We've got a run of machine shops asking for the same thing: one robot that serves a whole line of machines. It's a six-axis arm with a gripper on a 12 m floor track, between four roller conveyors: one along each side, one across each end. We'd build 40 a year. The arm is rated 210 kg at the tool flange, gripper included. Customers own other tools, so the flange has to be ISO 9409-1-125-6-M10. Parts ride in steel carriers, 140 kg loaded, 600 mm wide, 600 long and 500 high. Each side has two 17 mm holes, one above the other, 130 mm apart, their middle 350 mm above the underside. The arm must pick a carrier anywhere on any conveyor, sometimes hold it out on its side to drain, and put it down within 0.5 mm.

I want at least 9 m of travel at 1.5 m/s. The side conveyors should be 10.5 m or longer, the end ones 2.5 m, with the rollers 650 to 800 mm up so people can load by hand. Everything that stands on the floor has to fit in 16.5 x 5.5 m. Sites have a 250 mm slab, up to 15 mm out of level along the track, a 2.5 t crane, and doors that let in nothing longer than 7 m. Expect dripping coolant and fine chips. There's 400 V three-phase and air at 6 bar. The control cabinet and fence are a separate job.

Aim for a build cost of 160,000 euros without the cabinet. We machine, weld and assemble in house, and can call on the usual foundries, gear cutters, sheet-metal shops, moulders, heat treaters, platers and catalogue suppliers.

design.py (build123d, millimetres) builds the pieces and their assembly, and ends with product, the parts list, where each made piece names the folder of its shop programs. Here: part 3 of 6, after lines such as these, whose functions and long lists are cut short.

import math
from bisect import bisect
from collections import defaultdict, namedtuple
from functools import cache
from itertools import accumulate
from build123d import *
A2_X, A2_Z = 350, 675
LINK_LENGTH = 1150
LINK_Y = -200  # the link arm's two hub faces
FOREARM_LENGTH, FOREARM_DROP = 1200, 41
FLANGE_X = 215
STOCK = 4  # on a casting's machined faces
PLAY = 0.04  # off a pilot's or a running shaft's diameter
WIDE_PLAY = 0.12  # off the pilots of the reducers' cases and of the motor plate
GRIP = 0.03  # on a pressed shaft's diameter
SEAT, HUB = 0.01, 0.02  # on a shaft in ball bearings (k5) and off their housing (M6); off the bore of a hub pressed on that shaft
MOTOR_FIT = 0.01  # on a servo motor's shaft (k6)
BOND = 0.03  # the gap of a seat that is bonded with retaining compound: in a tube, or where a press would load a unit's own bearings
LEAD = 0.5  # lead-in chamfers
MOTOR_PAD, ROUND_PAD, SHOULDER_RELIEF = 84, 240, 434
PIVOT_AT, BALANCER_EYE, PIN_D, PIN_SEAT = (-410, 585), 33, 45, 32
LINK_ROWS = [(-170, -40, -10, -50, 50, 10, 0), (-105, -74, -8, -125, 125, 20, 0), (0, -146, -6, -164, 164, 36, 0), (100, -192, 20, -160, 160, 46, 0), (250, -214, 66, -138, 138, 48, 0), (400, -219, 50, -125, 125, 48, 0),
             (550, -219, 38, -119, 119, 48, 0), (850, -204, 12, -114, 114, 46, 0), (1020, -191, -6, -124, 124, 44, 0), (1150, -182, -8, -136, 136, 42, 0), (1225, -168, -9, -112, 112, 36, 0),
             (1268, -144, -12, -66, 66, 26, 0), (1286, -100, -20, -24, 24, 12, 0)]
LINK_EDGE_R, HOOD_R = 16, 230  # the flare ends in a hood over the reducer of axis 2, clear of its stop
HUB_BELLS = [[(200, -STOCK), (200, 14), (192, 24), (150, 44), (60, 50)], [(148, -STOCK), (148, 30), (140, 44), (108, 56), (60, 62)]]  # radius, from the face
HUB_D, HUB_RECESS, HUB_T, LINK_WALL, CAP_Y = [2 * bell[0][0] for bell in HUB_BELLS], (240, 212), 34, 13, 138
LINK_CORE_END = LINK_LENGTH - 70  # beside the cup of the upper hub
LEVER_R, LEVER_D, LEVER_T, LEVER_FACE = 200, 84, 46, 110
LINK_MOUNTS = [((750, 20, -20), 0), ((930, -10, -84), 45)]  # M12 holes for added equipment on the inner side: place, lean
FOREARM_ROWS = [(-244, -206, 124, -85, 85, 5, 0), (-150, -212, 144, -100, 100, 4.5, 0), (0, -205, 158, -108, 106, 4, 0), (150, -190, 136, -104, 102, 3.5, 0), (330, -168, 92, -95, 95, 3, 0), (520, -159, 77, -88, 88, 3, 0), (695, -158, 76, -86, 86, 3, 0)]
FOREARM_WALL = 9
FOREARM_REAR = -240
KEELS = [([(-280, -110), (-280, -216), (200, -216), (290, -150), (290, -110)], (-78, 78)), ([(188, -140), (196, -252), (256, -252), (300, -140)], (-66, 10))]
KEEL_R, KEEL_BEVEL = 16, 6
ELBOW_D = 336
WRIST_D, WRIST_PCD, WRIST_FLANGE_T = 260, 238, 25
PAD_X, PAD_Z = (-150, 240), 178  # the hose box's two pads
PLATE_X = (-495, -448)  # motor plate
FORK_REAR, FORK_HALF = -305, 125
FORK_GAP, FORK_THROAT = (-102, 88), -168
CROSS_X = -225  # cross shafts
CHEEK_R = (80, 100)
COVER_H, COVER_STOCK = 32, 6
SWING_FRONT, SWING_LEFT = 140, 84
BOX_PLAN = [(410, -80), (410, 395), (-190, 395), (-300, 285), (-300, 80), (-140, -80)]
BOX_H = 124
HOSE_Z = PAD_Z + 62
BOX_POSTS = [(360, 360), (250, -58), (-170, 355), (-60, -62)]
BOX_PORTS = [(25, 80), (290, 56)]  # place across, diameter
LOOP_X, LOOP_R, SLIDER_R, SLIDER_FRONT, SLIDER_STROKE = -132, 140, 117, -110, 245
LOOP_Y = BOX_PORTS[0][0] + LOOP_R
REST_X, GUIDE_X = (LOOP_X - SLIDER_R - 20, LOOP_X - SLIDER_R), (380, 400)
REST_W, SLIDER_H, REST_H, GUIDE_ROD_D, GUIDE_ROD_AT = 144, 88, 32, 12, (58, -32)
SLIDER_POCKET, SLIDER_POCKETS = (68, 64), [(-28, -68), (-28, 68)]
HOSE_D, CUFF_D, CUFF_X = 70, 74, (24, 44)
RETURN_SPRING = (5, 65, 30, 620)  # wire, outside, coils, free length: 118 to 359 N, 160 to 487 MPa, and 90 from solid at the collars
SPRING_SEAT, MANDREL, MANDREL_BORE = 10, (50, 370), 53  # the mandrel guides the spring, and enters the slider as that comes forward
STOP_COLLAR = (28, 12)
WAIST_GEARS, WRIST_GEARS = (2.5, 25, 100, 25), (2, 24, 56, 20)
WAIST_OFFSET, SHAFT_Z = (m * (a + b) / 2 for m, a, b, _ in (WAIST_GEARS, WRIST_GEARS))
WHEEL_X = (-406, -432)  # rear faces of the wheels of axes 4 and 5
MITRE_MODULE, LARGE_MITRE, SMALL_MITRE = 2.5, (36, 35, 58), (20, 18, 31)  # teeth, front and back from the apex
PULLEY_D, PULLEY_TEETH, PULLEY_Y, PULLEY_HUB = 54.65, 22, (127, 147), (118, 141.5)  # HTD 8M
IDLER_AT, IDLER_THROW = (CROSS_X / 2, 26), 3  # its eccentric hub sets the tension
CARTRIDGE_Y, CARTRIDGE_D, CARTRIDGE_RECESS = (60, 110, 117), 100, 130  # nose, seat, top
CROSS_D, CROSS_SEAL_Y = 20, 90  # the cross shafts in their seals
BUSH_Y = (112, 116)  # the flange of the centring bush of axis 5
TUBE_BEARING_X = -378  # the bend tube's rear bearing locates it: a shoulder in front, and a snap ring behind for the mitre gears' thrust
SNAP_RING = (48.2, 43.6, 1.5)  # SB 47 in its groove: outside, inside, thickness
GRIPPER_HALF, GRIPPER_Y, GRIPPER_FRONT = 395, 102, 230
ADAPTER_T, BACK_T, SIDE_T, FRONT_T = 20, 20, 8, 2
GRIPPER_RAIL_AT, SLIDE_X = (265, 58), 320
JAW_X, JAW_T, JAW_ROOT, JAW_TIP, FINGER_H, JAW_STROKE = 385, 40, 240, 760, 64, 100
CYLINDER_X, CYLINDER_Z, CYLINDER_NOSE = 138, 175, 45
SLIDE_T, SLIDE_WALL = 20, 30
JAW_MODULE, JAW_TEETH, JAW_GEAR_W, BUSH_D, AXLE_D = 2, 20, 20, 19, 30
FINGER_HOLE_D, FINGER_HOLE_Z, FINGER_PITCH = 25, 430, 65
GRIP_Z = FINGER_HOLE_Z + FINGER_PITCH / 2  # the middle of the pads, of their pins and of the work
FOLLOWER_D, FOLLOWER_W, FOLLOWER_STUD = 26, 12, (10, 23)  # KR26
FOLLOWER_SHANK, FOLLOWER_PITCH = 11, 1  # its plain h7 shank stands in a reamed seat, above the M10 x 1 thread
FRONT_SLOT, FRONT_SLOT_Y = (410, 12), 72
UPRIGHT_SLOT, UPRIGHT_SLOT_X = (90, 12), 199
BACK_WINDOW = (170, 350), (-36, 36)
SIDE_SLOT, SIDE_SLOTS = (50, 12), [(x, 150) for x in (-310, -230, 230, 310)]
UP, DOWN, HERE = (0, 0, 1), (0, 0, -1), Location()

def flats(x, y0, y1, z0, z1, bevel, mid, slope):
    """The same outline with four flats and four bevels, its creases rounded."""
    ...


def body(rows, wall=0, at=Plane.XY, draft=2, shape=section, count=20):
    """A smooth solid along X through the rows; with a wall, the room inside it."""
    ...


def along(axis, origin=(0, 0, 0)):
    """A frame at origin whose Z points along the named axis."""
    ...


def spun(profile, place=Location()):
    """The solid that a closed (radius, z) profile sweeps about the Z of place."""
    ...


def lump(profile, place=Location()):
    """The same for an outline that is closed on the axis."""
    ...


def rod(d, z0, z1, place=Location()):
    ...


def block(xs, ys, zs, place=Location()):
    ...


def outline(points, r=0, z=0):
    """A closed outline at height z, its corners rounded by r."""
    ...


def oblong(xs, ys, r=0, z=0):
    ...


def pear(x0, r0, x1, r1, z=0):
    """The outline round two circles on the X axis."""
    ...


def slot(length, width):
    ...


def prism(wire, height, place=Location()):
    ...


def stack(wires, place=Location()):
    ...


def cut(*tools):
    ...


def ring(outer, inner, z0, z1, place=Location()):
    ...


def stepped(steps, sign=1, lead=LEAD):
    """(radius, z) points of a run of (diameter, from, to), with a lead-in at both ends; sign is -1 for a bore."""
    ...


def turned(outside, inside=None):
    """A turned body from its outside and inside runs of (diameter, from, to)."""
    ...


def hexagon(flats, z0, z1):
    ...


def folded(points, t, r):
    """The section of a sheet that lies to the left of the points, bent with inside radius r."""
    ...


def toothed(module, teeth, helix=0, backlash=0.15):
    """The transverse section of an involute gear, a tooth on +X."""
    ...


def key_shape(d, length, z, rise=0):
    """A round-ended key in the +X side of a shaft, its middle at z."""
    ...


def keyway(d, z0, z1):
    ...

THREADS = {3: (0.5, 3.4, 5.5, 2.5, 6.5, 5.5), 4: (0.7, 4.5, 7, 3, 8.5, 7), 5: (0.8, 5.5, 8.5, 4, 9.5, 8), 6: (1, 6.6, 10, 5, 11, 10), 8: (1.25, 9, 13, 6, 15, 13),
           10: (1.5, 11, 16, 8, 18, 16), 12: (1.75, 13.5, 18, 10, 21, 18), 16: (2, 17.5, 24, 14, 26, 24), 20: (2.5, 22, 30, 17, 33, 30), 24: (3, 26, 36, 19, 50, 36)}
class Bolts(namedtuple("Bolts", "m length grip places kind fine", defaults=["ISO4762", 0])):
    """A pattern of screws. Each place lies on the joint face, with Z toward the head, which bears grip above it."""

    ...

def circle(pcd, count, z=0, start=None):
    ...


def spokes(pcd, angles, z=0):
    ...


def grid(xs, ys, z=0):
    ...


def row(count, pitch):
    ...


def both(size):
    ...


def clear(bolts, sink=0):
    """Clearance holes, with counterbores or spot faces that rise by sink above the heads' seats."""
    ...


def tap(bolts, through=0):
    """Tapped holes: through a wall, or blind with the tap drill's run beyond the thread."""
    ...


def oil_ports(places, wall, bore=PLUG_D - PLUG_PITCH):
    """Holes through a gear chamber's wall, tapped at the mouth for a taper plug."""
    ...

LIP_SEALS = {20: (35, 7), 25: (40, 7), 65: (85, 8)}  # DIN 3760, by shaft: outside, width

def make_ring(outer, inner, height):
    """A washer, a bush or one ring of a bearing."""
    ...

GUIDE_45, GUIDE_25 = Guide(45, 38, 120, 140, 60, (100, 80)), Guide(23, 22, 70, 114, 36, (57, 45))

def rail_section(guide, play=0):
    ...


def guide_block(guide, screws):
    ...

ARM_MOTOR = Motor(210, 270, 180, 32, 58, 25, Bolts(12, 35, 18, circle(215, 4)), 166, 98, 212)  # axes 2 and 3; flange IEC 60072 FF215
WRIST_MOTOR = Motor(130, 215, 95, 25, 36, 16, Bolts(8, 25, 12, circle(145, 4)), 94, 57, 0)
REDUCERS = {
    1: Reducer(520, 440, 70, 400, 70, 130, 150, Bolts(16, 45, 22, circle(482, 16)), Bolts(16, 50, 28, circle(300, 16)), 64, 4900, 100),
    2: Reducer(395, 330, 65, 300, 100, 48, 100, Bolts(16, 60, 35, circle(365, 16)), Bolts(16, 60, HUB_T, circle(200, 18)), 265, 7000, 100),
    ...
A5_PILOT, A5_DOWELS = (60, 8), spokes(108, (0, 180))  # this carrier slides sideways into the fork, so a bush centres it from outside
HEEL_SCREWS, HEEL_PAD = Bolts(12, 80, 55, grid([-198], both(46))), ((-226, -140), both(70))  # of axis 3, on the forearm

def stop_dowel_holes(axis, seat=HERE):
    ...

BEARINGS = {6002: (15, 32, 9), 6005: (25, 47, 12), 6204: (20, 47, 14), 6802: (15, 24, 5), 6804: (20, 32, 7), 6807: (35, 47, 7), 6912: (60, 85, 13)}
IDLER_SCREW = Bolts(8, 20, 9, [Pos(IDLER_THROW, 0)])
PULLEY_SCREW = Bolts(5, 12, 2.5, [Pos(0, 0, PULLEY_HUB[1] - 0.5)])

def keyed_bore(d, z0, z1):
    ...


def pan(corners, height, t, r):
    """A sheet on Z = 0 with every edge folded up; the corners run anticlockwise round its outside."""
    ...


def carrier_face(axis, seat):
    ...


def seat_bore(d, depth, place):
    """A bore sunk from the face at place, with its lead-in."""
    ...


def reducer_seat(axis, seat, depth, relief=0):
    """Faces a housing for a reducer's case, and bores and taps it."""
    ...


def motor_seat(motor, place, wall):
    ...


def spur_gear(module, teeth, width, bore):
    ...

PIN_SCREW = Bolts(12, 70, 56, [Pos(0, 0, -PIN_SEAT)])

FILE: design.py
BALANCER_SPAN = Vector(A2_X - LEVER_R - PIVOT_AT[0], 0, A2_Z - PIVOT_AT[1])


def make_balancer_pin():
    with BuildPart() as pin:
        seat, end = PIN_SCREW.grip - PIN_SEAT, BALANCER_EYE + 8
        add(turned([(PIN_D - PLAY, -PIN_SEAT, BALANCER_EYE), (PIN_D + 13, BALANCER_EYE, end)], [(13.5, -PIN_SEAT, seat), (21, seat, end)]))
    return pin.part


def make_balancer_cylinder():
    half = BALANCER_EYE / 2 - 0.2
    bottle = [(20, -72), (42, -62), (55, -42), (58, -20), (58, 20), (55, 42), (42, 62), (20, 72), (16, 110)]
    with BuildPart() as cylinder:
        add([rod(84, -half, half, along("+Y")), block(both(28), both(half), (0, 60)), lump([(30, 52), (43, 62), (43, 385), (48, 385), (48, 430), (24, 440)])])
        for x, y in ((-105, 0), (68, -82)):  # two gas accumulators on the head's ports
            add([lump(bottle, Pos(x, y, 305)), rod(28, 0, math.hypot(x, y), Plane((0, 0, 400), z_dir=(x, y, 0)).location)])
        add(lump([(8, 0), (8, 60), (25, 60), (25, 80)], along("-Y", (0, 0, 418))))  # pressure gauge
        cut(rod(PIN_D, -half, half, along("+Y")), lump([(32, 80), (32, 420), (15.03, 420), (15.03, 440)]))
    return cylinder.part


def make_balancer_rod():
    half = BALANCER_EYE / 2 - 0.2
    with BuildPart() as piston:
        add([rod(72, -half, half, along("+Y")), turned([(30, 25, 420), (63.9, 420, 455)])])
        cut(rod(PIN_D, -half, half, along("+Y")))
    return piston.part


# ---------------------------------------------------------------- link arm

HUBS = [along("-Y", (x, 0, 0)) * Rot(0, 0, -90) for x in (0, LINK_LENGTH)]
CAP_R = HUB_RECESS[1] / 2 + 4 + 2 * GRIP
CAP_PROFILE = [(CAP_R - 5, 0), (CAP_R - 1, 0), (CAP_R, 1), (CAP_R, 16), (CAP_R - 8, 27), (CAP_R - 30, 38), (45, 44), (0, 44), (0, 36), (45, 36), (CAP_R - 32, 31), (CAP_R - 12, 22), (CAP_R - 6, 13)]
LEVER_SEAT = along("+Y", (0, 0, LEVER_R))
LINK_HOLDERS, HOLDER_SPOT = [along("-Y", (x, y, 0)) for x, y in ((190, -206), (885, -199))], 30
HOLDER_STUD, LONG_HOLDER_STUD = Bolts(12, 14, 0, [Location()]), Bolts(16, 8, 0, [Location()])
HOLDER_Z, HOLDER_PITCH, LONG_HOLDER_Z, CONDUIT_D = 64, 64, 275, 46
# The clamps' rings, across and up. On the column the harness takes the first, the dress pack the second.
HOLDER_RINGS = {"Short holder": [(0, HOLDER_Z)], "Twin holder": [(y, HOLDER_Z) for y in row(2, HOLDER_PITCH)],
                "Tail holder": [(0, HOLDER_Z), (0, HOLDER_Z + HOLDER_PITCH)], "Long holder": [(0, LONG_HOLDER_Z - HOLDER_PITCH), (0, LONG_HOLDER_Z)]}


@cache
def link_skin():
    with BuildPart() as skin:
        add(body(LINK_ROWS, shape=flats, count=32))
        for hub, bell in zip(HUBS, HUB_BELLS):
            add(lump(bell, hub))
        taper = prism(outline([(3.6, 110), (1, 250), (1 - LEVER_T, 250), (-2 - LEVER_T, 110)], 0, -150), 300, along("+X"))
        add(prism(pear(0, 120, LEVER_R, LEVER_D / 2, -10), 70, along("-Y") * Rot(0, 0, 90)) & taper)
    return skin.part


@cache
def link_room():
    with BuildPart() as room:
        add(body([(*r[:5], r[5] - LINK_WALL / 2, r[6]) for r in LINK_ROWS[3:10]], LINK_WALL, shape=flats))
        cut(block((LINK_CORE_END, LINK_ROWS[-1][0]), both(HUB_D[1]), both(HUB_D[1])))
        cut(rod(2 * (HOOD_R + LINK_WALL), -100, LINK_WALL + 2, HUBS[0]))
        cut(*(rod(d + 2 * LINK_WALL + 4, -50, 260, hub) for hub, d in zip(HUBS, HUB_RECESS)))
        cut(*(lump([(14, -17), (24, 0)], p) for p in LINK_HOLDERS))  # bosses behind the holders
        add([rod(80, x - 60, x + 60, along("+X", (0, -100, 0))) for x in (130, LINK_LENGTH - 125)])
        add([lump([(d / 2 - 4, HUB_T + 2), (d / 2, HUB_T + 6), (d / 2, 270)], hub) for hub, d in zip(HUBS, HUB_RECESS)])
    return room.part


def make_link_arm():
    with BuildPart() as link:
        add(link_skin())
        cut(link_room())
        cut(rod(2 * HOOD_R, -100, 0, HUBS[0]), rod(LEVER_FACE, 0, 20, LEVER_SEAT), rod(HUB_D[1] + 10, -20, 0, HUBS[1]))
        for axis, hub in zip((2, 3), HUBS):
            seat_bore(REDUCERS[axis].spigot, HUB_T + 5, hub * along("-Z"))
            clear(REDUCERS[axis].carrier_screws.at(hub), sink=5)
        cut(rod(HUB_RECESS[1] + 8, CAP_Y, 260, HUBS[1]), *(rod(12, -40, 10, p) for p in LINK_HOLDERS))
        cut(*(rod(HOLDER_SPOT, 0, 10, p) for p in LINK_HOLDERS))
        cut(*(rod(12, -LINK_WALL - 8, 8, along("+Y", at) * Rot(-lean, 0, 0)) for at, lean in LINK_MOUNTS))
        seat_bore(PIN_D, PIN_SEAT, LEVER_SEAT)
        tap(PIN_SCREW.at(LEVER_SEAT), through=LEVER_T - PIN_SEAT + 2)
    return link.part


def make_elbow_cap():
    with BuildPart() as cap:
        add(spun(CAP_PROFILE))
    return cap.part


def make_holder(rings, post=HOLDER_STUD, bore=CONDUIT_D + 2):
    height, axes = rings[0][1], [along("+X", (0, y, z)) for y, z in rings]
    with BuildPart() as clamp:
        add([rod(post.m, -post.length, 18), hexagon(19, 18, height - bore / 2)])
        add([rod(bore + 22, -15, 15, axis) for axis in axes] + [block(both(14), both(22), (height - bore / 2 - 12, height))])
        cut(*(rod(bore, -15, 15, axis) for axis in axes))
    return clamp.part


# ---------------------------------------------------------------- forearm and hose box

A3_SEAT = along("-Y", (0, LINK_Y + REDUCERS[3].face, 0))
A3_MOTOR = along("-Y", (0, 45, 0)) * Rot(0, 0, 180)
REAR_MOTORS = [along("+X", (FOREARM_REAR, 0, z - FOREARM_DROP)) for z in (SHAFT_Z, -SHAFT_Z)]
WRIST_SEAT = along("+X", (FOREARM_LENGTH + PLATE_X[0], 0, -FOREARM_DROP))
PLATE_T = PLATE_X[1] - PLATE_X[0]
WRIST_SCREWS = Bolts(10, 100, PLATE_T + WRIST_FLANGE_T - 1, [p * along("-Z") for p in spokes(WRIST_PCD, [a + b for a in (0, 180) for b in (-32, -12, 12, 32)], PLATE_T)])
WRIST_DOWELS = spokes(WRIST_PCD, (0, 180))
BOX_FLOOR_T, HOOD_T = 6, 2
PAD_SCREWS = Bolts(10, 25, BOX_FLOOR_T, grid([x + d for x in PAD_X for d in both(20)], both(18), PAD_Z))
POST_SCREW = Bolts(8, 16, HOOD_T, [Location()], "ISO7380")
FOREARM_HOLDERS = [place * Rot(0, 0, 90) for place in (along("+Z", (455, 0, 80)), along("+Y", (330, 95, -FOREARM_DROP)))]
HOSE_LINE = along("+X", (0, LOOP_Y, HOSE_Z))  # midway between the legs of the loop
SLIDER_SEAT = Pos(LOOP_X, LOOP_Y, HOSE_Z)
FLOOR_Y = PAD_Z + BOX_FLOOR_T - HOSE_Z  # from the hose's line
GUIDE_RODS = grid(both(GUIDE_ROD_AT[0]), GUIDE_ROD_AT[1:])
GUIDE_ROD_SCREW = Bolts(6, 35, REST_X[1] - REST_X[0], [along("-Z", (0, 0, REST_X[1]))])
COLLAR_SCREW = Bolts(6, (STOP_COLLAR[0] - GUIDE_ROD_D) // 2, 0, [along("+Y", (0, STOP_COLLAR[0] / 2, STOP_COLLAR[1] / 2))], "ISO4026")
REST_SCREWS = Bolts(6, 30, 24.5, [along("+Y", (x, FLOOR_Y, sum(REST_X) / 2)) for x in row(3, 38)])
HOSE_GUIDE_SCREWS = Bolts(6, 16, BOX_FLOOR_T, [along("-Y", (x, FLOOR_Y, sum(GUIDE_X) / 2)) for x in (-LOOP_R - 38, 38 - LOOP_R, *both(38))])
MANDREL_SCREW = Bolts(10, 30, 9, [Pos(0, 0, GUIDE_X[0])])
# The leads of axes 3 to 5 run outside the forearm, in a conduit under the box's floor
LOOM_D, CLIP_Z, CLIP_SCREW = 28, 16.5, Bolts(6, 8, 2, [Pos(0, 26)])
CLIPS = [along("-Z", (x, y, PAD_Z)) * Rot(0, 0, turn) for x, y, turn in ((180, 160, 180), (-20, 160, 180), (-220, 160, 180))]
# The branch box hangs under the hose box's front, in the sector that the link arm never sweeps. The leads of axis 6 go on to a flat socket on the forearm's flank
BRANCH_BOX, BRANCH_SEAT, BRANCH_SCREWS = (84, 104, 64), Pos(325, -23, PAD_Z), Bolts(6, 16, BOX_FLOOR_T, grid(both(32), both(42)))
PORT_SEAT, PORT_PAD, PORT_SCREWS = along("-Y", (255, -108, -FOREARM_DROP)), 124, Bolts(6, 20, 6, grid([0], both(42)))
FLANGE_BACK = (90, 1 - WRIST_FLANGE_T, 12)  # the flats under the screw heads: from the middle, from the face, width


def keel(side_view, ys, wall=0):
    """Drafted both ways from the middle, with bevelled edges; with a wall, the room inside it."""
    low, high = ys[0] + wall, ys[1] - wall
    levels = [(low, 0), (high, 0)] if wall else [(low, KEEL_BEVEL), (low + KEEL_BEVEL, 0), (0, 0), (high - KEEL_BEVEL, 0), (high, KEEL_BEVEL)]

    def side(y, inset):
        wire = outline(side_view, KEEL_R, -y)
        return wire.offset_2d(-inset) if inset else wire

    return stack((side(y, wall + bevel + abs(y) / 40) for y, bevel in levels), along("-Y"))


@cache
def forearm_skin():
    with BuildPart() as skin:
        add(body(FOREARM_ROWS, at=Plane.XZ))
        for side_view, ys in KEELS:
            add(keel(side_view, ys) & block((FOREARM_ROWS[0][0], FOREARM_LENGTH), both(ELBOW_D), both(ELBOW_D)))
        add(lump([(ELBOW_D / 2 - 3, -119), (ELBOW_D / 2 + 1, 0), (ELBOW_D / 2 - 2, 70), (ELBOW_D / 2 - 22, 112)], along("+Y") * Rot(0, 0, 90)))
        add(spun([(0, -32), (WRIST_D / 2, -WRIST_FLANGE_T - 1), (WRIST_D / 2, STOCK), (0, STOCK + 4)], WRIST_SEAT))
        for x in PAD_X:
            add(stack((oblong((x - w, x + w), (70, PAD_Z + STOCK + w - 38), 6, z) for z, w in ((-34, 38), (0, 39), (34, 38))), along("-Y")))
        add(lump([(66, -35), (56, STOCK)], PORT_SEAT))
        (x0, x1), (_, half) = HEEL_PAD
        add(stack((oblong((x0 - more, x1), both(half + more), 12, z) for z, more in ((-40, 6), (STOCK, 0))), A3_SEAT))
    return skin.part


@cache
def forearm_rooms():
    with BuildPart() as room:
        add(body([(FOREARM_REAR + 20, -207, 128, -88, 88, 5, 0), *FOREARM_ROWS[1:], (780, *FOREARM_ROWS[-1][1:])], FOREARM_WALL, Plane.XZ))
        for side_view, ys in KEELS:
            add(keel([(max(x, FOREARM_REAR + 12), z) for x, z in side_view], ys, FOREARM_WALL + 1))
        cut(rod(ELBOW_D - 40, 25, 150, along("+Y")), rod(ELBOW_D - 10, -32, 40, A3_SEAT))
        cut(*(block((x - 36, x + 36), both(32), (PAD_Z - 40, PAD_Z)) for x in PAD_X), *(lump([(11, -15), (15, 0)], p) for p in FOREARM_HOLDERS))
        r = REDUCERS[3].pilot / 2
        add(lump([(r + 6, -130), (r + 6, -36), (r - STOCK, -30), (r - STOCK, STOCK), (r - 8, 60)], A3_SEAT))
        add(lump([(26, -50), (24, 45)], PORT_SEAT))
    return [room.part, lump([(ROUND_PAD / 2 - 2, 49), (ROUND_PAD / 2, 43), (128, 43), (132, 47), (134, 112), (130, 160)], along("+Y"))]

def make_forearm():
    with BuildPart() as forearm:
        add(forearm_skin())
        for room in forearm_rooms():
            cut(room)
        reducer_seat(3, A3_SEAT, 36, relief=ELBOW_D)
        cut(rod(WRIST_D + 20, 0, 20, WRIST_SEAT), block((FOREARM_REAR - 20, FOREARM_REAR), both(150), both(300)), rod(ROUND_PAD + 10, -8, 0, A3_MOTOR),
            block(both(400), both(60), (PAD_Z, PAD_Z + 20)), rod(PORT_PAD, 0, 10, PORT_SEAT))
        cut(block((FOREARM_REAR, 0), both(HEEL_PAD[1][1] + 10), (0, 10), A3_SEAT))
        stop_dowel_holes(3, A3_SEAT)
        tap(HEEL_SCREWS.at(A3_SEAT), through=36)
        motor_seat(ARM_MOTOR, A3_MOTOR, 20)
        for place in REAR_MOTORS:
            motor_seat(WRIST_MOTOR, place, 20)
        y, z, width = FLANGE_BACK
        cut(*(block((s * y, s * WRIST_D), both(WRIST_D), (z - width, z), WRIST_SEAT) for s in (-1, 1)))
        clear(WRIST_SCREWS.at(WRIST_SEAT))
        cut(*(rod(10, -WRIST_FLANGE_T - 5, 0, WRIST_SEAT * p) for p in WRIST_DOWELS), *(rod(12, -20, 10, p) for p in FOREARM_HOLDERS))
        tap(PAD_SCREWS)
        tap(PORT_SCREWS.at(PORT_SEAT), through=28)
    return forearm.part


def make_conduit_clip():
    axis = along("+X", (0, 0, CLIP_Z))
    with BuildPart() as clip:
        add([rod(LOOM_D + 4, -7.5, 7.5, axis), block(both(7.5), (0, 34), (0, CLIP_SCREW.grip))])
        cut(rod(LOOM_D, -7.5, 7.5, axis))
        clear(CLIP_SCREW)
    return clip.part


def make_branch_box():
    length, width, height = BRANCH_BOX
    with BuildPart() as box:
        add(prism(oblong(both(length / 2), both(width / 2), 4), -height))
        tap(BRANCH_SCREWS, through=BRANCH_SCREWS.depth)
    return box.part


def make_wrist_socket():
    """With its side-entry hood on; the link arm passes 40 above it."""
    with BuildPart() as socket:
        add([prism(oblong(both(32), both(52), 12), PORT_SCREWS.grip), prism(oblong(both(28), both(32), 8), 36), rod(44, -10, 0)])
        clear(PORT_SCREWS)
    return socket.part


def make_box_floor():
    with BuildPart() as floor:
        with BuildSketch():
            Polygon(*BOX_PLAN, align=None)
            offset(amount=-HOOD_T - 1, kind=Kind.INTERSECTION)
            with Locations(*BOX_POSTS):
                Circle(THREADS[8][1] / 2, mode=Mode.SUBTRACT)
        extrude(amount=BOX_FLOOR_T)
        for screws in (PAD_SCREWS, HOSE_GUIDE_SCREWS.at(HOSE_LINE), BRANCH_SCREWS.at(BRANCH_SEAT)):
            clear(screws.at(Pos(0, 0, -PAD_Z)))
        for screws in (REST_SCREWS.at(HOSE_LINE), CLIP_SCREW.at(*CLIPS)):
            tap(screws.at(Pos(0, 0, -PAD_Z)), through=BOX_FLOOR_T)
    return floor.part


def make_box_post():
    height = BOX_H - BOX_FLOOR_T - HOOD_T
    with BuildPart() as post:
        add(turned([(20, 0, height)]))
        tap(POST_SCREW.at(Pos(0, 0, height), along("-Z")))
    return post.part


def make_slider_rest():
    """Low enough for the conduit's loop to pass over it."""
    with BuildPart() as rest:
        add(block(both(REST_W / 2), (FLOOR_Y, FLOOR_Y + REST_H), REST_X))
        clear(GUIDE_ROD_SCREW.at(*GUIDE_RODS))
        clear(REST_SCREWS, sink=10)
    return rest.part


def make_hose_guide():
    with BuildPart() as guide:
        add(block((-LOOP_R - 52, REST_W / 2), (FLOOR_Y, SLIDER_H / 2), GUIDE_X))
        seat_bore(CUFF_D, GUIDE_X[1] - GUIDE_X[0], Pos(-LOOP_R, 0, GUIDE_X[1]))
        clear(MANDREL_SCREW, sink=12)
        cut(*(rod(GUIDE_ROD_D + 0.1, *GUIDE_X, p) for p in GUIDE_RODS))
        tap(HOSE_GUIDE_SCREWS)
    return guide.part


def make_guide_rod():
    with BuildPart() as bar:
        add(rod(GUIDE_ROD_D, REST_X[1], GUIDE_X[1]))
        tap(GUIDE_ROD_SCREW)
    return bar.part


def make_stop_collar():
    with BuildPart() as collar:
        add(ring(STOP_COLLAR[0], GUIDE_ROD_D, 0, STOP_COLLAR[1]))
        tap(COLLAR_SCREW, through=COLLAR_SCREW.depth)
    return collar.part


def slider_plan():
    front = SLIDER_FRONT - LOOP_X
    return Wire([Edge.make_three_point_arc((0, SLIDER_R), (-SLIDER_R, 0), (0, -SLIDER_R)), *Wire.make_polygon([(0, -SLIDER_R), (front, -SLIDER_R), (front, SLIDER_R), (0, SLIDER_R)], close=False).edges()])


def make_hose_slider():
    line, (d, deep), top = SLIDER_SEAT.inverse() * HOSE_LINE, SLIDER_POCKET, SLIDER_H / 2
    with BuildPart() as slider:
        extrude(Face(slider_plan()), top, both=True)
        cut(*(rod(d, top - deep, top, Pos(*at)) for at in SLIDER_POCKETS))
        cut(rod(RETURN_SPRING[1] + 2, SLIDER_FRONT - SPRING_SEAT, SLIDER_FRONT, line), rod(MANDREL_BORE, REST_X[0], SLIDER_FRONT, line))
        cut(*(rod(GUIDE_ROD_D + 0.2, REST_X[1], SLIDER_FRONT, line * p) for p in GUIDE_RODS))
    return slider.part


def make_spring_mandrel():
    (d, length), root = MANDREL, GUIDE_X[0]
    with BuildPart() as mandrel:
        add(lump([(d / 2 - 6, root - length), (d / 2, root - length + 20), (d / 2, root - LEAD), (d / 2 - LEAD, root)]))
        tap(MANDREL_SCREW)
    return mandrel.part


def make_return_spring():
    wire, outside, _, _ = RETURN_SPRING
    return make_ring(outside, outside - 2 * wire, GUIDE_X[0] - SLIDER_FRONT + SPRING_SEAT)


def make_box_hood():
    """Drawn open side up, as it is folded."""
    with BuildPart() as hood:
        add(pan([(x, -y) for x, y in BOX_PLAN[::-1]], BOX_H, HOOD_T, 3))
        cut(*(rod(d, -5, 1, along("+X", (BOX_PLAN[0][0], -y, PAD_Z + BOX_H - HOSE_Z))) for y, d in BOX_PORTS))
        clear(POST_SCREW.at(*(Pos(x, -y) for x, y in BOX_POSTS)))
    return hood.part


def make_grommet(d):
    r = d / 2
    with BuildPart() as grommet:
        add(spun([(r - 4, -HOOD_T - 4), (r, -HOOD_T - 4), (r + 1.5, -HOOD_T), (r, -HOOD_T), (r, 0), (r + 7, 0), (r + 5, 6), (r - 4, 6)]))
    return grommet.part


# ---------------------------------------------------------------- wrist drive

DRIVE_SHAFT = FOREARM_LENGTH + WHEEL_X[0] + WRIST_GEARS[3] - FOREARM_REAR - WRIST_MOTOR.reach - 1
PINION_LENGTH = WHEEL_X[0] - WHEEL_X[1] + WRIST_GEARS[3]
TUBE_LENGTH = CROSS_X - LARGE_MITRE[1] - WHEEL_X[1]
CORE_X = PLATE_X[0] + WRIST_MOTOR.reach + 1
CORE_LENGTH = CROSS_X - SMALL_MITRE[1] - CORE_X
PINION_HUB_D, PINION_SEAT, SHAFT_WAY_D = 40, 20, 36
PLATE_Z = DRIVE_SHAFT - PINION_LENGTH - WHEEL_X[1] + PLATE_X[0]  # along the shafts
PLATE_PILOT, PLATE_SEATS, HOUSING_BORE = 12, (17, 13), 218
PLATE_SCREWS = Bolts(8, 60, PLATE_T - 9, [p * along("-Z") for p in spokes(WRIST_PCD, (70, 110, 250, 290), PLATE_T)])  # they keep the gear chamber shut while the wrist is off the arm
ROLL_WHEEL_BORE, SPLINE_SLEEVE_BORE = REDUCERS[4].bore + GRIP + BOND, WRIST_MOTOR.shaft + MOTOR_FIT + BOND  # both are slid on their keys and bonded
PLATE_DOWEL, DOWEL_PROUD = 80, 12  # through the plate, into the forearm and the gear housing
O_RING, O_RING_GROOVE = (212, 3), (213.2, PLATE_T + 4, PLATE_T + 8)  # bore and cord; floor, from, to
POST_LENGTH, STEADY_T, STEADY_HALF = 180, 12, [(68, -52), (68, 52), (16, 101), (-16, 101)]
STEADY_Z = PLATE_Z - WRIST_MOTOR.screws.grip - POST_LENGTH
DRIVE_TUBE, DRIVE_TUBE_Z, LAP, LAP_D = (24, 19), (36, STEADY_Z - 10), 40, 19.5
SPLINE, SPLINE_Z, SPLINE_TIP, SPLINE_BORE, SPLINE_PLAY = (1, 22), (9, 21), 23.6, 20.2, 0.06
SLEEVE_D, SLEEVE_Z, FUNNEL = 42, (-28, 22), (34, 30)
COUPLING_BORES = [(WRIST_MOTOR.shaft + PLAY, SLEEVE_Z[0], -LEAD), (WRIST_MOTOR.shaft - HUB, -LEAD, SLEEVE_Z[1])]  # the motor slides in; the core shaft is pressed
BRIDGE_HOLE, BRIDGE_X = 36, -36
# Keys: the shaft's diameter there, length, middle.
DRIVE_KEY = (PINION_SEAT, 40, DRIVE_SHAFT - PINION_LENGTH / 2)
TUBE_KEYS = [(35, 16, 10), (35, 16, TUBE_LENGTH - 15)]
CORE_KEYS = [(25, 16, 11), (15, 10, CORE_LENGTH - 7)]
A4_SEAT = along("-X", (FORK_REAR, 0, 0))
HOUSING_FACE = FORK_REAR - REDUCERS[4].face - PLATE_X[1]
HOUSING_PLUGS = [along(axis, (0, s * WRIST_D / 2, 28)) for axis, s in (("+Y", 1), ("-Y", -1))]
PROBE_SLOT, PROBE_WAY = (30, 13), Plane((0, -100, HOUSING_FACE + 36), UP, (0, -1, 0)).location  # for the mastering probe
SPACER_PLAY = 0.1
# Spacers: outside, shaft, length.
SPACERS = {"Small mitre spacer": (18, 15, CARTRIDGE_Y[0] - SMALL_MITRE[2]), "Large mitre spacer": (18, 15, CARTRIDGE_Y[0] - LARGE_MITRE[2]), "Core spacer": (17, 15, LARGE_MITRE[1] - SMALL_MITRE[2]),
           "Hollow mitre spacer": (38, 35, CROSS_X - LARGE_MITRE[2] - FORK_REAR - 19), "Bend wheel spacer": (38, 35, TUBE_BEARING_X - WHEEL_X[1] - WRIST_GEARS[3]),
           "Pinion spacer": (30, PINION_SEAT, WHEEL_X[1] - PLATE_X[1] - PLATE_PILOT + 1)}


def make_drive_shaft():
    end, collar, front = DRIVE_TUBE_Z[1], PLATE_Z + PLATE_SEATS[0] - BEARINGS[6005][2], PLATE_Z + PLATE_T + PLATE_PILOT - 1.2
    with BuildPart() as shaft:
        add(turned([(LAP_D - BOND, end - LAP, end), (BEARINGS[6804][0] + SEAT, end, STEADY_Z), (22, STEADY_Z, collar - 4), (30, collar - 4, collar), (BEARINGS[6005][0] + SEAT, collar, front - 2),
                    (23.5, front - LEAD, front), (PINION_SEAT + SEAT, front, DRIVE_SHAFT)]))
        cut(key_shape(*DRIVE_KEY))
    return shaft.part


def stub_blank():
    (a, b), r, end = SPLINE_Z, (LAP_D - BOND) / 2, DRIVE_TUBE_Z[0] + LAP
    return lump([(SPLINE_TIP / 2 - 7, a - 7), (SPLINE_TIP / 2, a), (SPLINE_TIP / 2, b), (r, b), (r, end - LEAD), (r - LEAD, end)])


def make_drive_stub():
    """No thicker than the tube, so that the wrist draws out past the input of axis 3."""
    with BuildPart() as stub:
        add(stub_blank())
        extrude(toothed(*SPLINE, backlash=SPLINE_PLAY), DRIVE_TUBE_Z[0] + LAP, dir=UP, mode=Mode.INTERSECT)
    return stub.part


def spline_sleeve_blank(stock=0):
    (back, front), (mouth, end), seat = SLEEVE_Z, FUNNEL, (SPLINE_SLEEVE_BORE - stock) / 2
    inside = [(mouth / 2, end), (SPLINE_BORE / 2, front), (SPLINE_BORE / 2, -1), (seat, -1), (seat, back + LEAD + stock / 2), (seat + LEAD + stock / 2, back)]
    return spun(stepped([(SLEEVE_D, back, end)]) + inside)


def make_spline_sleeve():
    """It stays on the motor; its funnel finds the stub."""
    with BuildPart() as sleeve:
        add(spline_sleeve_blank())
        extrude(toothed(*SPLINE, backlash=0), FUNNEL[1], both=True, mode=Mode.SUBTRACT)
        cut(keyway(WRIST_MOTOR.shaft, SLEEVE_Z[0], FUNNEL[1]))
    return sleeve.part


def make_motor_post():
    screws = WRIST_MOTOR.screws
    with BuildPart() as post:
        add([hexagon(THREADS[screws.m][5], 0, POST_LENGTH), rod(screws.m, -screws.length, 0)])
        cut(rod(screws.m, POST_LENGTH - screws.depth, POST_LENGTH))
    return post.part


def make_steady_plate():
    """On four posts, centred on the cap of the motor of axis 6; Z points rearward."""
    with BuildPart() as plate:
        add(prism(outline(STEADY_HALF + [(-x, -y) for x, y in STEADY_HALF], 12), STEADY_T))
        seat_bore(WRIST_MOTOR.frame - 10 + WIDE_PLAY, STEADY_T, along("-Z"))
        for p in grid([0], both(SHAFT_Z)):
            cut(rod(DRIVE_TUBE[0] + 4, 0, STEADY_T, p))
            seat_bore(BEARINGS[6804][1] - SEAT, BEARINGS[6804][2], p * along("-Z"))
        clear(WRIST_MOTOR.screws)
    return plate.part


BRIDGE_SCREWS = Bolts(8, 16, HOOD_T, [p for p in WRIST_MOTOR.screws.places if p.position.X < 0])


def make_lead_bridge():
    """It holds the leads of axis 6 midway between the drive tubes, and brings their plugs to the wrist socket's port."""
    with BuildPart() as bridge:
        add(prism(outline([(-62, -62), (-40, -62), (-8, -20), (-8, 20), (-40, 62), (-62, 62)], 8), HOOD_T))
        cut(rod(BRIDGE_HOLE, 0, HOOD_T, Pos(BRIDGE_X, 0)))
        clear(BRIDGE_SCREWS)
    return bridge.part


def make_drive_tube():
    with BuildPart() as tube:
        add(ring(*DRIVE_TUBE, *DRIVE_TUBE_Z))
        cut(*(rod(LAP_D, z - LAP, z + LAP) for z in DRIVE_TUBE_Z))
    return tube.part


def make_coupling_sleeve():
    with BuildPart() as sleeve:
        add(turned([(SLEEVE_D, *SLEEVE_Z)]))
        cut(lump(stepped(COUPLING_BORES, -1)), keyway(WRIST_MOTOR.shaft, *SLEEVE_Z))
    return sleeve.part


def make_wrist_pinion():
    module, teeth, _, width = WRIST_GEARS
    with BuildPart() as pinion:
        extrude(toothed(module, teeth), width, dir=UP)
        add(rod(PINION_HUB_D, width, PINION_LENGTH))
        keyed_bore(PINION_SEAT - HUB, 0, PINION_LENGTH)
    return pinion.part


def make_roll_wheel():
    module, _, teeth, width = WRIST_GEARS
    with BuildPart() as wheel:
        spur_gear(module, teeth, width, ROLL_WHEEL_BORE)
    return wheel.part


def make_bend_wheel():
    module, _, teeth, width = WRIST_GEARS
    with BuildPart() as wheel:
        spur_gear(module, teeth, width, BEARINGS[6807][0] - HUB)
    return wheel.part


def make_bend_tube():
    a, b = TUBE_BEARING_X + 7 - WHEEL_X[1], FORK_REAR + 12 - WHEEL_X[1]
    with BuildPart() as tube:
        add(turned([(35 + SEAT, 0, a), (37, a, b), (35 + SEAT, b, TUBE_LENGTH)], [(20, 0, TUBE_LENGTH - 5), (24 - SEAT, TUBE_LENGTH - 5, TUBE_LENGTH)]))
        cut(*(key_shape(*key) for key in TUBE_KEYS))
    return tube.part


def make_snap_ring():
    outside, inside, t = SNAP_RING
    with BuildPart() as clip:
        add(ring(outside, inside, 0, t))
        cut(block((0, outside), both(5), (0, t)))
    return clip.part


def make_core_shaft():
    shoulder = CORE_LENGTH - (LARGE_MITRE[1] - SMALL_MITRE[1]) - 5
    with BuildPart() as shaft:
        add(turned([(25 + SEAT, 0, SLEEVE_Z[1]), (29, SLEEVE_Z[1], SLEEVE_Z[1] + 3), (17, SLEEVE_Z[1] + 3, shoulder), (15 + SEAT, shoulder, CORE_LENGTH)]))
        cut(*(key_shape(*key) for key in CORE_KEYS))
    return shaft.part


def motor_plate_blank():
    top = PLATE_T + PLATE_PILOT
    return turned([(WRIST_D, 0, PLATE_T), (HOUSING_BORE - WIDE_PLAY, PLATE_T, top)], [(WRIST_MOTOR.pilot, 0, top)])


def make_motor_plate():
    top, (outside, width) = PLATE_T + PLATE_PILOT, LIP_SEALS[25]
    with BuildPart() as plate:
        add(motor_plate_blank())
        cut(ring(WRIST_D, *O_RING_GROOVE))
        for p in grid([0], both(SHAFT_Z)):
            cut(rod(SHAFT_WAY_D, 0, top, p), rod(outside, top - PLATE_SEATS[1] - 1 - width, top, p))
            seat_bore(BEARINGS[6005][1] - SEAT, PLATE_SEATS[0], p * along("-Z"))
            seat_bore(BEARINGS[6005][1] - SEAT, PLATE_SEATS[1], p * Pos(0, 0, top))
        clear(WRIST_SCREWS)
        tap(WRIST_MOTOR.screws.at(along("-Z")))
        clear(PLATE_SCREWS, sink=10)
        cut(*(rod(10, 0, PLATE_T, p) for p in WRIST_DOWELS))
    return plate.part


def make_o_ring():
    bore, cord = O_RING
    with BuildPart() as seal:
        Torus((bore + cord) / 2, cord / 2)
    return seal.part


def make_gear_housing():
    r, face = WRIST_D / 2, HOUSING_FACE
    bore = stepped([(HOUSING_BORE, 0, face - 22), (REDUCERS[4].spigot, face - 22, face), (220, face, face + 33)], -1)
    bore[:2] = (HOUSING_BORE / 2 + 1, 0), (HOUSING_BORE / 2, 3)  # a long lead-in for the O-ring
    with BuildPart() as housing:
        add(spun([(r - 1, 0), (r, 1), (r, face - 40), (116, face + 20), (116, face + 32), (115, face + 33)] + bore[::-1]))
        clear(REDUCERS[4].carrier_screws.at(along("-Z", (0, 0, face))), sink=12)
        for screws in (WRIST_SCREWS, PLATE_SCREWS):
            tap(screws.at(Pos(0, 0, -PLATE_T)))
        cut(*(rod(10, 0, PLATE_DOWEL - DOWEL_PROUD - PLATE_T + 3, p) for p in WRIST_DOWELS))
        oil_ports(HOUSING_PLUGS, 24)
        cut(prism(slot(*PROBE_SLOT), 20, PROBE_WAY))
    return housing.part


# ---------------------------------------------------------------- wrist

A5_SEAT = along("-Y", (0, FORK_GAP[0] + REDUCERS[5].face, 0))
A6_SEAT = along("+X", (SWING_FRONT, 0, 0))
CARTRIDGES = [along("-Y", (CROSS_X, 0, 0)), along("+Y", (CROSS_X, 0, 0)), along("+Y")]  # axis 5, axis 6, trunnion
CARTRIDGE_SCREWS = Bolts(6, 20, CARTRIDGE_Y[2] - CARTRIDGE_Y[1], circle(114, 4, CARTRIDGE_Y[1]))
BELT_COVER_SCREWS = Bolts(6, 20, 8, [Pos(x, s * y) for x, y in ((-175, 73), (-70, 82), (46, 76)) for s in (-1, 1)])
CHEEKS = [along("-Y", (0, -FORK_HALF, 0)), along("+Y", (0, FORK_HALF, 0))]
TRUNNION_D = 65  # in its seal
TRUNNION_STEP = SWING_LEFT - LIP_SEALS[TRUNNION_D][1] - 2
# Each of the wrist's chambers has a plug above, to fill and vent, and one below, to drain; rolled level with the axis, they show the oil's level.
FORK_PLUGS = [Plane((-235, 0, s * 98), (0, 1, 0), (26, 0, s * 70)).location for s in (1, -1)]
SWING_PLUGS = [Plane((0, 20, s * 66), (1, 0, 0), (0, 12, s * 40)).location for s in (1, -1)]


@cache
def fork_skin():
    side = FORK_HALF + STOCK
    with BuildPart() as skin:
        add(stack((cheek_rim(*r) for r in ((2, -side), (-1, 25 - side), (-3, 0), (-1, side - 25), (2, side))), along("+Y")))
        add(lump([(112, FORK_REAR - 3), (112, -276), (104, -250), (78, -180)], along("+X")))
    return skin.part


@cache
def fork_rooms():
    cross = [(52, 0), (52, 74), (46, 80), (46, 170)]
    with BuildPart() as gears:
        add(lump([(r, -y) for r, y in cross[:0:-1]] + cross[1:], CARTRIDGES[1]))
        add(lump([(86, FORK_REAR - 50), (86, FORK_REAR + 23), (80, -262), (60, -215), (40, -190)], along("+X")))
    with BuildPart() as gap:
        add(prism(oblong((FORK_THROAT, 150), (FORK_GAP[0] - 1, FORK_GAP[1]), 12, -125), 250))
        add(rod(CARTRIDGE_D - 2 * STOCK, 0, 170, CARTRIDGES[2]))
        cut(lump([(73, FORK_GAP[0] - 1), (70, FORK_GAP[0] + 3)], along("+Y")))
    return [gears.part, gap.part]


def make_fork():
    with BuildPart() as fork:
        add(fork_skin())
        cut(*fork_rooms())
        cut(rod(160, FORK_GAP[0], 0, along("+Y")))
        cut(*(block(both(400), both(200), (0, 20), cheek) for cheek in CHEEKS))
        reducer_seat(4, A4_SEAT, 22)
        for place in CARTRIDGES:
            cut(rod(CARTRIDGE_RECESS, CARTRIDGE_Y[1], FORK_HALF, place))
            seat_bore(CARTRIDGE_D, 36, place * Pos(0, 0, CARTRIDGE_Y[1]))
            tap(CARTRIDGE_SCREWS.at(place))
        cut(rod(CARTRIDGE_RECESS, BUSH_Y[0], FORK_HALF, along("-Y")), *(rod(10, 0, 20, carrier_face(5, A5_SEAT) * p) for p in A5_DOWELS))
        seat_bore(A5_PILOT[0], 20, along("-Y", (0, -BUSH_Y[0], 0)))
        oil_ports(FORK_PLUGS, 34)
        clear(REDUCERS[5].carrier_screws.at(carrier_face(5, A5_SEAT)))
        tap(BELT_COVER_SCREWS.at(*CHEEKS))
        tap(IDLER_SCREW.at(Pos(*IDLER_AT)).at(*CHEEKS))
    return fork.part


def cartridge(outside):
    """The large bearing lies next to the pulley, and the seal behind it."""
    nose, seat, top = CARTRIDGE_Y
    (_, small, narrow), (_, large, wide) = BEARINGS[6002], BEARINGS[6204]
    inside = [(small - SEAT, nose, nose + narrow), (27, nose + narrow, CROSS_SEAL_Y), (LIP_SEALS[CROSS_D][0], CROSS_SEAL_Y, top - wide), (large - SEAT, top - wide, top)]
    add(turned([*outside, (CARTRIDGE_D - PLAY, outside[-1][2], seat), (CARTRIDGE_RECESS - 2, seat, top)], inside))
    clear(CARTRIDGE_SCREWS)


def make_bearing_cartridge():
    with BuildPart() as housing:
        cartridge([(48, CARTRIDGE_Y[0], 88)])
    return housing.part


def make_trunnion():
    with BuildPart() as trunnion:
        cartridge([(60, CARTRIDGE_Y[0], TRUNNION_STEP), (TRUNNION_D - 1, TRUNNION_STEP, TRUNNION_STEP + LEAD), (TRUNNION_D, TRUNNION_STEP + 2, FORK_GAP[1])])
    return trunnion.part


def make_centring_bush():
    """It centres the carrier of axis 5 in the fork, spreads the load of the screws over the aluminium, and holds the input's seal."""
    (d, deep), (seat, top), (outside, width), face = A5_PILOT, BUSH_Y, LIP_SEALS[CROSS_D], -FORK_GAP[0]
    with BuildPart() as bush:
        add(turned([(d - HUB, face - deep, seat), (CARTRIDGE_RECESS - 2, seat, top)], [(27, face - deep, top - width), (outside, top - width, top)]))
        clear(REDUCERS[5].carrier_screws.at(Pos(0, 0, face)))
        cut(*(rod(10, seat, top, p) for p in A5_DOWELS))
    return bush.part


def make_spacer(outside, shaft, length):
    """Ground to length on fitting, to set a gear's place and backlash."""
    return make_ring(outside, shaft + SPACER_PLAY, length)


def cross_keys(mitre):
    length = 16 if mitre is LARGE_MITRE else 10
    return [(15, length, mitre[1] + 2 + length / 2), (15, 16, PULLEY_HUB[0] + 12)]


def cross_shaft(mitre, collar=True):
    a, b, c = CARTRIDGE_Y[0] + BEARINGS[6002][2], CARTRIDGE_Y[2] - BEARINGS[6204][2], PULLEY_HUB[0]
    d = CROSS_D + SEAT
    middle = [(d, a + 3, b - 4), (25, b - 4, b), (d, b, c)] if collar else [(d, a + 3, c)]
    add(turned([(15 + SEAT, mitre[1], a), (CROSS_D - 1.5, a, a + LEAD), *middle, (15 + SEAT, c, PULLEY_SCREW.places[0].position.Z)]))
    cut(*(key_shape(*key) for key in cross_keys(mitre)))
    tap(PULLEY_SCREW)


def make_input_stub():
    with BuildPart() as shaft:
        cross_shaft(LARGE_MITRE, collar=False)
    return shaft.part


def make_short_cross_shaft():
    with BuildPart() as shaft:
        cross_shaft(LARGE_MITRE)
    return shaft.part


def make_long_cross_shaft():
    with BuildPart() as shaft:
        cross_shaft(SMALL_MITRE)
    return shaft.part


def cheek_rim(inset, z):
    return pear(CROSS_X, CHEEK_R[0] - inset, 0, CHEEK_R[1] - inset, z)


def belt_cover_skin():
    return stack(cheek_rim(*r) for r in ((2, -COVER_STOCK), (3, 10), (9, 17), (24, 25), (42, COVER_H)))


def belt_cover_room():
    with BuildPart() as room:
        add(stack(cheek_rim(*r) for r in ((11, -36), (7.5, -COVER_STOCK), (8.5, 8), (13, 12), (27, 18.5), (44, COVER_H - 7.5))))
        cut(*(rod(18, -COVER_STOCK, COVER_H, p) for p in BELT_COVER_SCREWS.places))
    return room.part


def make_belt_cover():
    with BuildPart() as cover:
        add(belt_cover_skin())
        cut(belt_cover_room(), block(both(400), both(200), (-COVER_STOCK, 0)))
        clear(BELT_COVER_SCREWS, sink=20)
    return cover.part


@cache
def swing_skin():
    with BuildPart() as skin:
        add(spun([(0, -66), (95, -59), (95, -26), (72, 0), (60, 40), (56, SWING_LEFT + STOCK), (0, SWING_LEFT + STOCK)], along("+Y") * Rot(0, 0, 180)))
        add(lump([(52, 30), (59, 70), (85, 106), (85, SWING_FRONT + STOCK)], along("+X")))
    return skin.part


@cache
def swing_room():
    with BuildPart() as room:
        add(lump([(71, -100), (71, -30), (50, -8), (38, 24), (38, 130)], along("+Y") * Rot(0, 0, 180)))
        add(lump([(42, 10), (43, 74), (58, 99), (62, 107), (62, SWING_FRONT + 45)], along("+X")))
    return room.part


TRUNNION_SEAT = (BEARINGS[6912][1] - HUB, SWING_LEFT - TRUNNION_STEP + BEARINGS[6912][2])  # N7, as the outer ring turns


def make_swing_housing():
    left = along("+Y", (0, SWING_LEFT, 0))
    with BuildPart() as housing:
        add(swing_skin())
        cut(swing_room())
        reducer_seat(5, A5_SEAT, 24, relief=194)
        reducer_seat(6, A6_SEAT, 37)
        cut(rod(130, 0, 10, left))
        seat_bore(*TRUNNION_SEAT, left)
        oil_ports(SWING_PLUGS, 30)
    return housing.part


# ISO 9409-1-125-6-M10
TOOL_SCREWS = Bolts(10, 45, 29, circle(125, 6, start=0))
TOOL_DOWEL = spokes(125, [90])[0]
TOOL_PILOT, TOOL_PILOT_DEPTH = 80, 8
FLANGE_T = FLANGE_X - SWING_FRONT - REDUCERS[6].face


def make_tool_flange():
    with BuildPart() as flange:
        add(turned([(148, 0, 8), (160, 8, FLANGE_T)], [(REDUCERS[6].spigot, 0, FLANGE_T - TOOL_PILOT_DEPTH), (TOOL_PILOT, FLANGE_T - TOOL_PILOT_DEPTH, FLANGE_T)]))
        clear(REDUCERS[6].carrier_screws, sink=12)
        tap(TOOL_SCREWS.at(Pos(0, 0, FLANGE_T)))
        cut(rod(10, FLANGE_T - 18, FLANGE_T, TOOL_DOWEL))
    return flange.part


# ---------------------------------------------------------------- gripper

BACK_Z = ADAPTER_T + BACK_T
SLIDE_Z = BACK_Z + GUIDE_25.top
JAW_SIDES = [Rot(0, 0, 0), Rot(0, 0, 180)]
GRIPPER_RAILS = [side * Pos(GRIPPER_RAIL_AT[0], y, BACK_Z) * Rot(0, 0, 90) for side in JAW_SIDES for y in both(GRIPPER_RAIL_AT[1])]
JAW_BLOCKS = [Pos(SLIDE_X, y, BACK_Z) * Rot(0, 0, 90) for y in both(GRIPPER_RAIL_AT[1])]
JAW_RAIL_SCREWS = Bolts(6, 30, 13, grid([0], row(4, 60)))
JAW_BLOCK_SCREWS = Bolts(8, 20, 11, grid(both(GUIDE_25.holes[0] / 2), both(GUIDE_25.holes[1] / 2)))
SLIDE_SCREWS = JAW_BLOCK_SCREWS.at(Pos(0, 0, GUIDE_25.top)).at(*JAW_BLOCKS)
JAW_SCREWS = Bolts(10, 45, 27, [along("+X", (JAW_X, y, SLIDE_Z + z)) for y in (-70, 0, 70) for z in (14, 60)])
ROD_SCREW = Bolts(12, 50, 27, [along("+X", (JAW_X, 0, CYLINDER_Z))])
JAW_PAD_SCREWS = Bolts(8, 25, 6, [p * along("-Z") for p in grid([0], row(3, 3 * FINGER_PITCH))])
GRIP_PINS = grid([0], both(FINGER_PITCH))  # they enter holes in the work or its carrier and bear its weight
GRIP_PIN_SCREW = Bolts(8, 20, 2.5, [Pos(0, 0, JAW_T - 11.5)])
GRIP_PIN_WASHER = GRIP_PIN_SCREW.places[0] * Pos(0, 0, 0.5)
FINGER_HOLES = grid([0], [FINGER_HOLE_Z - GRIP_Z + z for z in row(5, FINGER_PITCH)])
JAW_PAD_SEAT = along("+X", (JAW_X, 0, GRIP_Z))
JAW_RACK_AT = Plane((48 * math.pi, 20, SLIDE_Z + 30), (1, 0, 0), (0, -1, 0)).location  # 24 pitches from the pinion
JAW_RACK_SCREWS = Bolts(6, 30, 20, [along("+Y", (x, -10, -10.5)) for x in (127, 162)])
JAW_RACK_DOWEL = JAW_RACK_SCREWS.places[1] * Pos(11, 0, 0)
PINION_BLOCK_TOP = SLIDE_Z + SLIDE_T - 0.5
PINION_BLOCK_SCREWS = Bolts(8, 60, 45, grid([0], both(28), BACK_Z))
FOLLOWERS = [side * Pos(0, JAW_RACK_AT.position.Y + JAW_GEAR_W - JAW_MODULE + FOLLOWER_D / 2, PINION_BLOCK_TOP) for side in JAW_SIDES]
FOLLOWER_THREADS = Bolts(*FOLLOWER_STUD, 0, FOLLOWERS, fine=FOLLOWER_PITCH)
AXLE_SCREW = Bolts(8, 90, 78.3, [Pos(0, 0, BACK_Z)])
CYLINDER_SEAT = along("+X", (CYLINDER_X, 0, CYLINDER_Z))
CYLINDER_SCREWS = Bolts(10, 30, 15, grid(both(36), both(36)))  # ISO 15552, bore 80
SIDE_SEATS = [along("-Y", (0, GRIPPER_Y + SIDE_T, 0)), along("-Y", (0, -GRIPPER_Y, 0))]
SIDE_HOLES = [(x, ADAPTER_T + BACK_T / 2) for x in row(6, 140)], [(CYLINDER_X + 7.5, CYLINDER_Z + z) for z in both(22)]
FRONT_HALF, FRONT_HOLES = 230, [(x, GRIPPER_FRONT - 14) for x in (-200, 0, 200)]
VALVE_SCREWS = Bolts(5, 50, 42, [Pos(15 * s, 50 * s) for s in (-1, 1)])
VALVE_SEAT = Pos(-108, 0, BACK_Z)
TRUMPET_AT, TRUMPET_Z, TRUMPET_STUD, LEAD_HOLE_AT = (90, 60), 130, 24, (-108, 70)


def edge_screws(points, grip=SIDE_T, length=20, out=0, kind="ISO4762"):
    """M6 screws into the gripper's top and into its bottom."""
    return [Bolts(6, length, grip, [along(axis, (x, s * (GRIPPER_Y + out), z)) for x, z in points], kind) for axis, s in (("+Y", 1), ("-Y", -1))]


FRONT_SCREWS = edge_screws(FRONT_HOLES, FRONT_T, 10, SIDE_T + 0.3, "ISO7380")


def make_gripper_adapter():
    with BuildPart() as adapter:
        add(turned([(TOOL_PILOT - PLAY, -6, 0), (160, 0, ADAPTER_T)]))
        clear(TOOL_SCREWS)
        cut(rod(10, 0, ADAPTER_T, TOOL_DOWEL))
    return adapter.part


def make_gripper_back():
    with BuildPart() as plate:
        add(block(both(GRIPPER_HALF), both(GRIPPER_Y), (ADAPTER_T, BACK_Z)))
        clear(TOOL_SCREWS, sink=12)
        cut(rod(10, 0, BACK_Z, TOOL_DOWEL), *(prism(oblong(*BACK_WINDOW, 12), BACK_Z, side) for side in JAW_SIDES))
        for screws in (JAW_RAIL_SCREWS.at(*GRIPPER_RAILS), AXLE_SCREW, PINION_BLOCK_SCREWS, VALVE_SCREWS.at(VALVE_SEAT)):
            tap(screws, through=BACK_T)
        for screws in edge_screws(SIDE_HOLES[0]):
            tap(screws)
    return plate.part

def make_gripper_side():
    with BuildPart() as plate:
        add(prism(oblong(both(GRIPPER_HALF), (ADAPTER_T, GRIPPER_FRONT), 6), SIDE_T))
        for d, points in ((THREADS[6][1], SIDE_HOLES[0] + SIDE_HOLES[1]), (6, FRONT_HOLES), (THREADS[12][1], [TRUMPET_AT]), (30, [LEAD_HOLE_AT])):
            with Locations(*points):
                Hole(d / 2)
        cut(*(prism(slot(*SIDE_SLOT), SIDE_T, Pos(*at)) for at in SIDE_SLOTS))
    return plate.part


def make_gripper_front():
    y = GRIPPER_Y + SIDE_T + FRONT_T + 0.3
    with BuildPart() as cover:
        extrude(Plane.YZ * folded([(y, GRIPPER_FRONT - 23), (y, GRIPPER_FRONT + 5), (-y, GRIPPER_FRONT + 5), (-y, GRIPPER_FRONT - 23)], FRONT_T, 2), FRONT_HALF, both=True)
        cut(*(prism(slot(*FRONT_SLOT), 5, p) for p in grid([0], both(FRONT_SLOT_Y), GRIPPER_FRONT)))
        cut(*(prism(slot(*UPRIGHT_SLOT), 5, p * Rot(0, 0, 90)) for p in grid(both(UPRIGHT_SLOT_X), [0], GRIPPER_FRONT)))
        for screws in FRONT_SCREWS:
            clear(screws)
    return cover.part


def make_jaw_rail():
    with BuildPart() as rail:
        extrude(rail_section(GUIDE_25), 118, both=True)
        clear(JAW_RAIL_SCREWS, sink=12)
    return rail.part


def make_jaw_block():
    with BuildPart() as runner:
        guide_block(GUIDE_25, JAW_BLOCK_SCREWS)
    return runner.part


def make_jaw_slide():
    with BuildPart() as slide:
        add([block((SLIDE_X - 52, JAW_X), both(GRIPPER_Y - 3), (SLIDE_Z, SLIDE_Z + SLIDE_T)), block((JAW_X - SLIDE_WALL, JAW_X), both(GRIPPER_Y - 3), (SLIDE_Z, SLIDE_Z + 74))])
        clear(SLIDE_SCREWS, sink=10)
        tap(JAW_SCREWS)
        tap(JAW_RACK_SCREWS.at(JAW_RACK_AT))
        cut(rod(6, -SLIDE_T, 0, JAW_RACK_AT * JAW_RACK_DOWEL))
    return slide.part
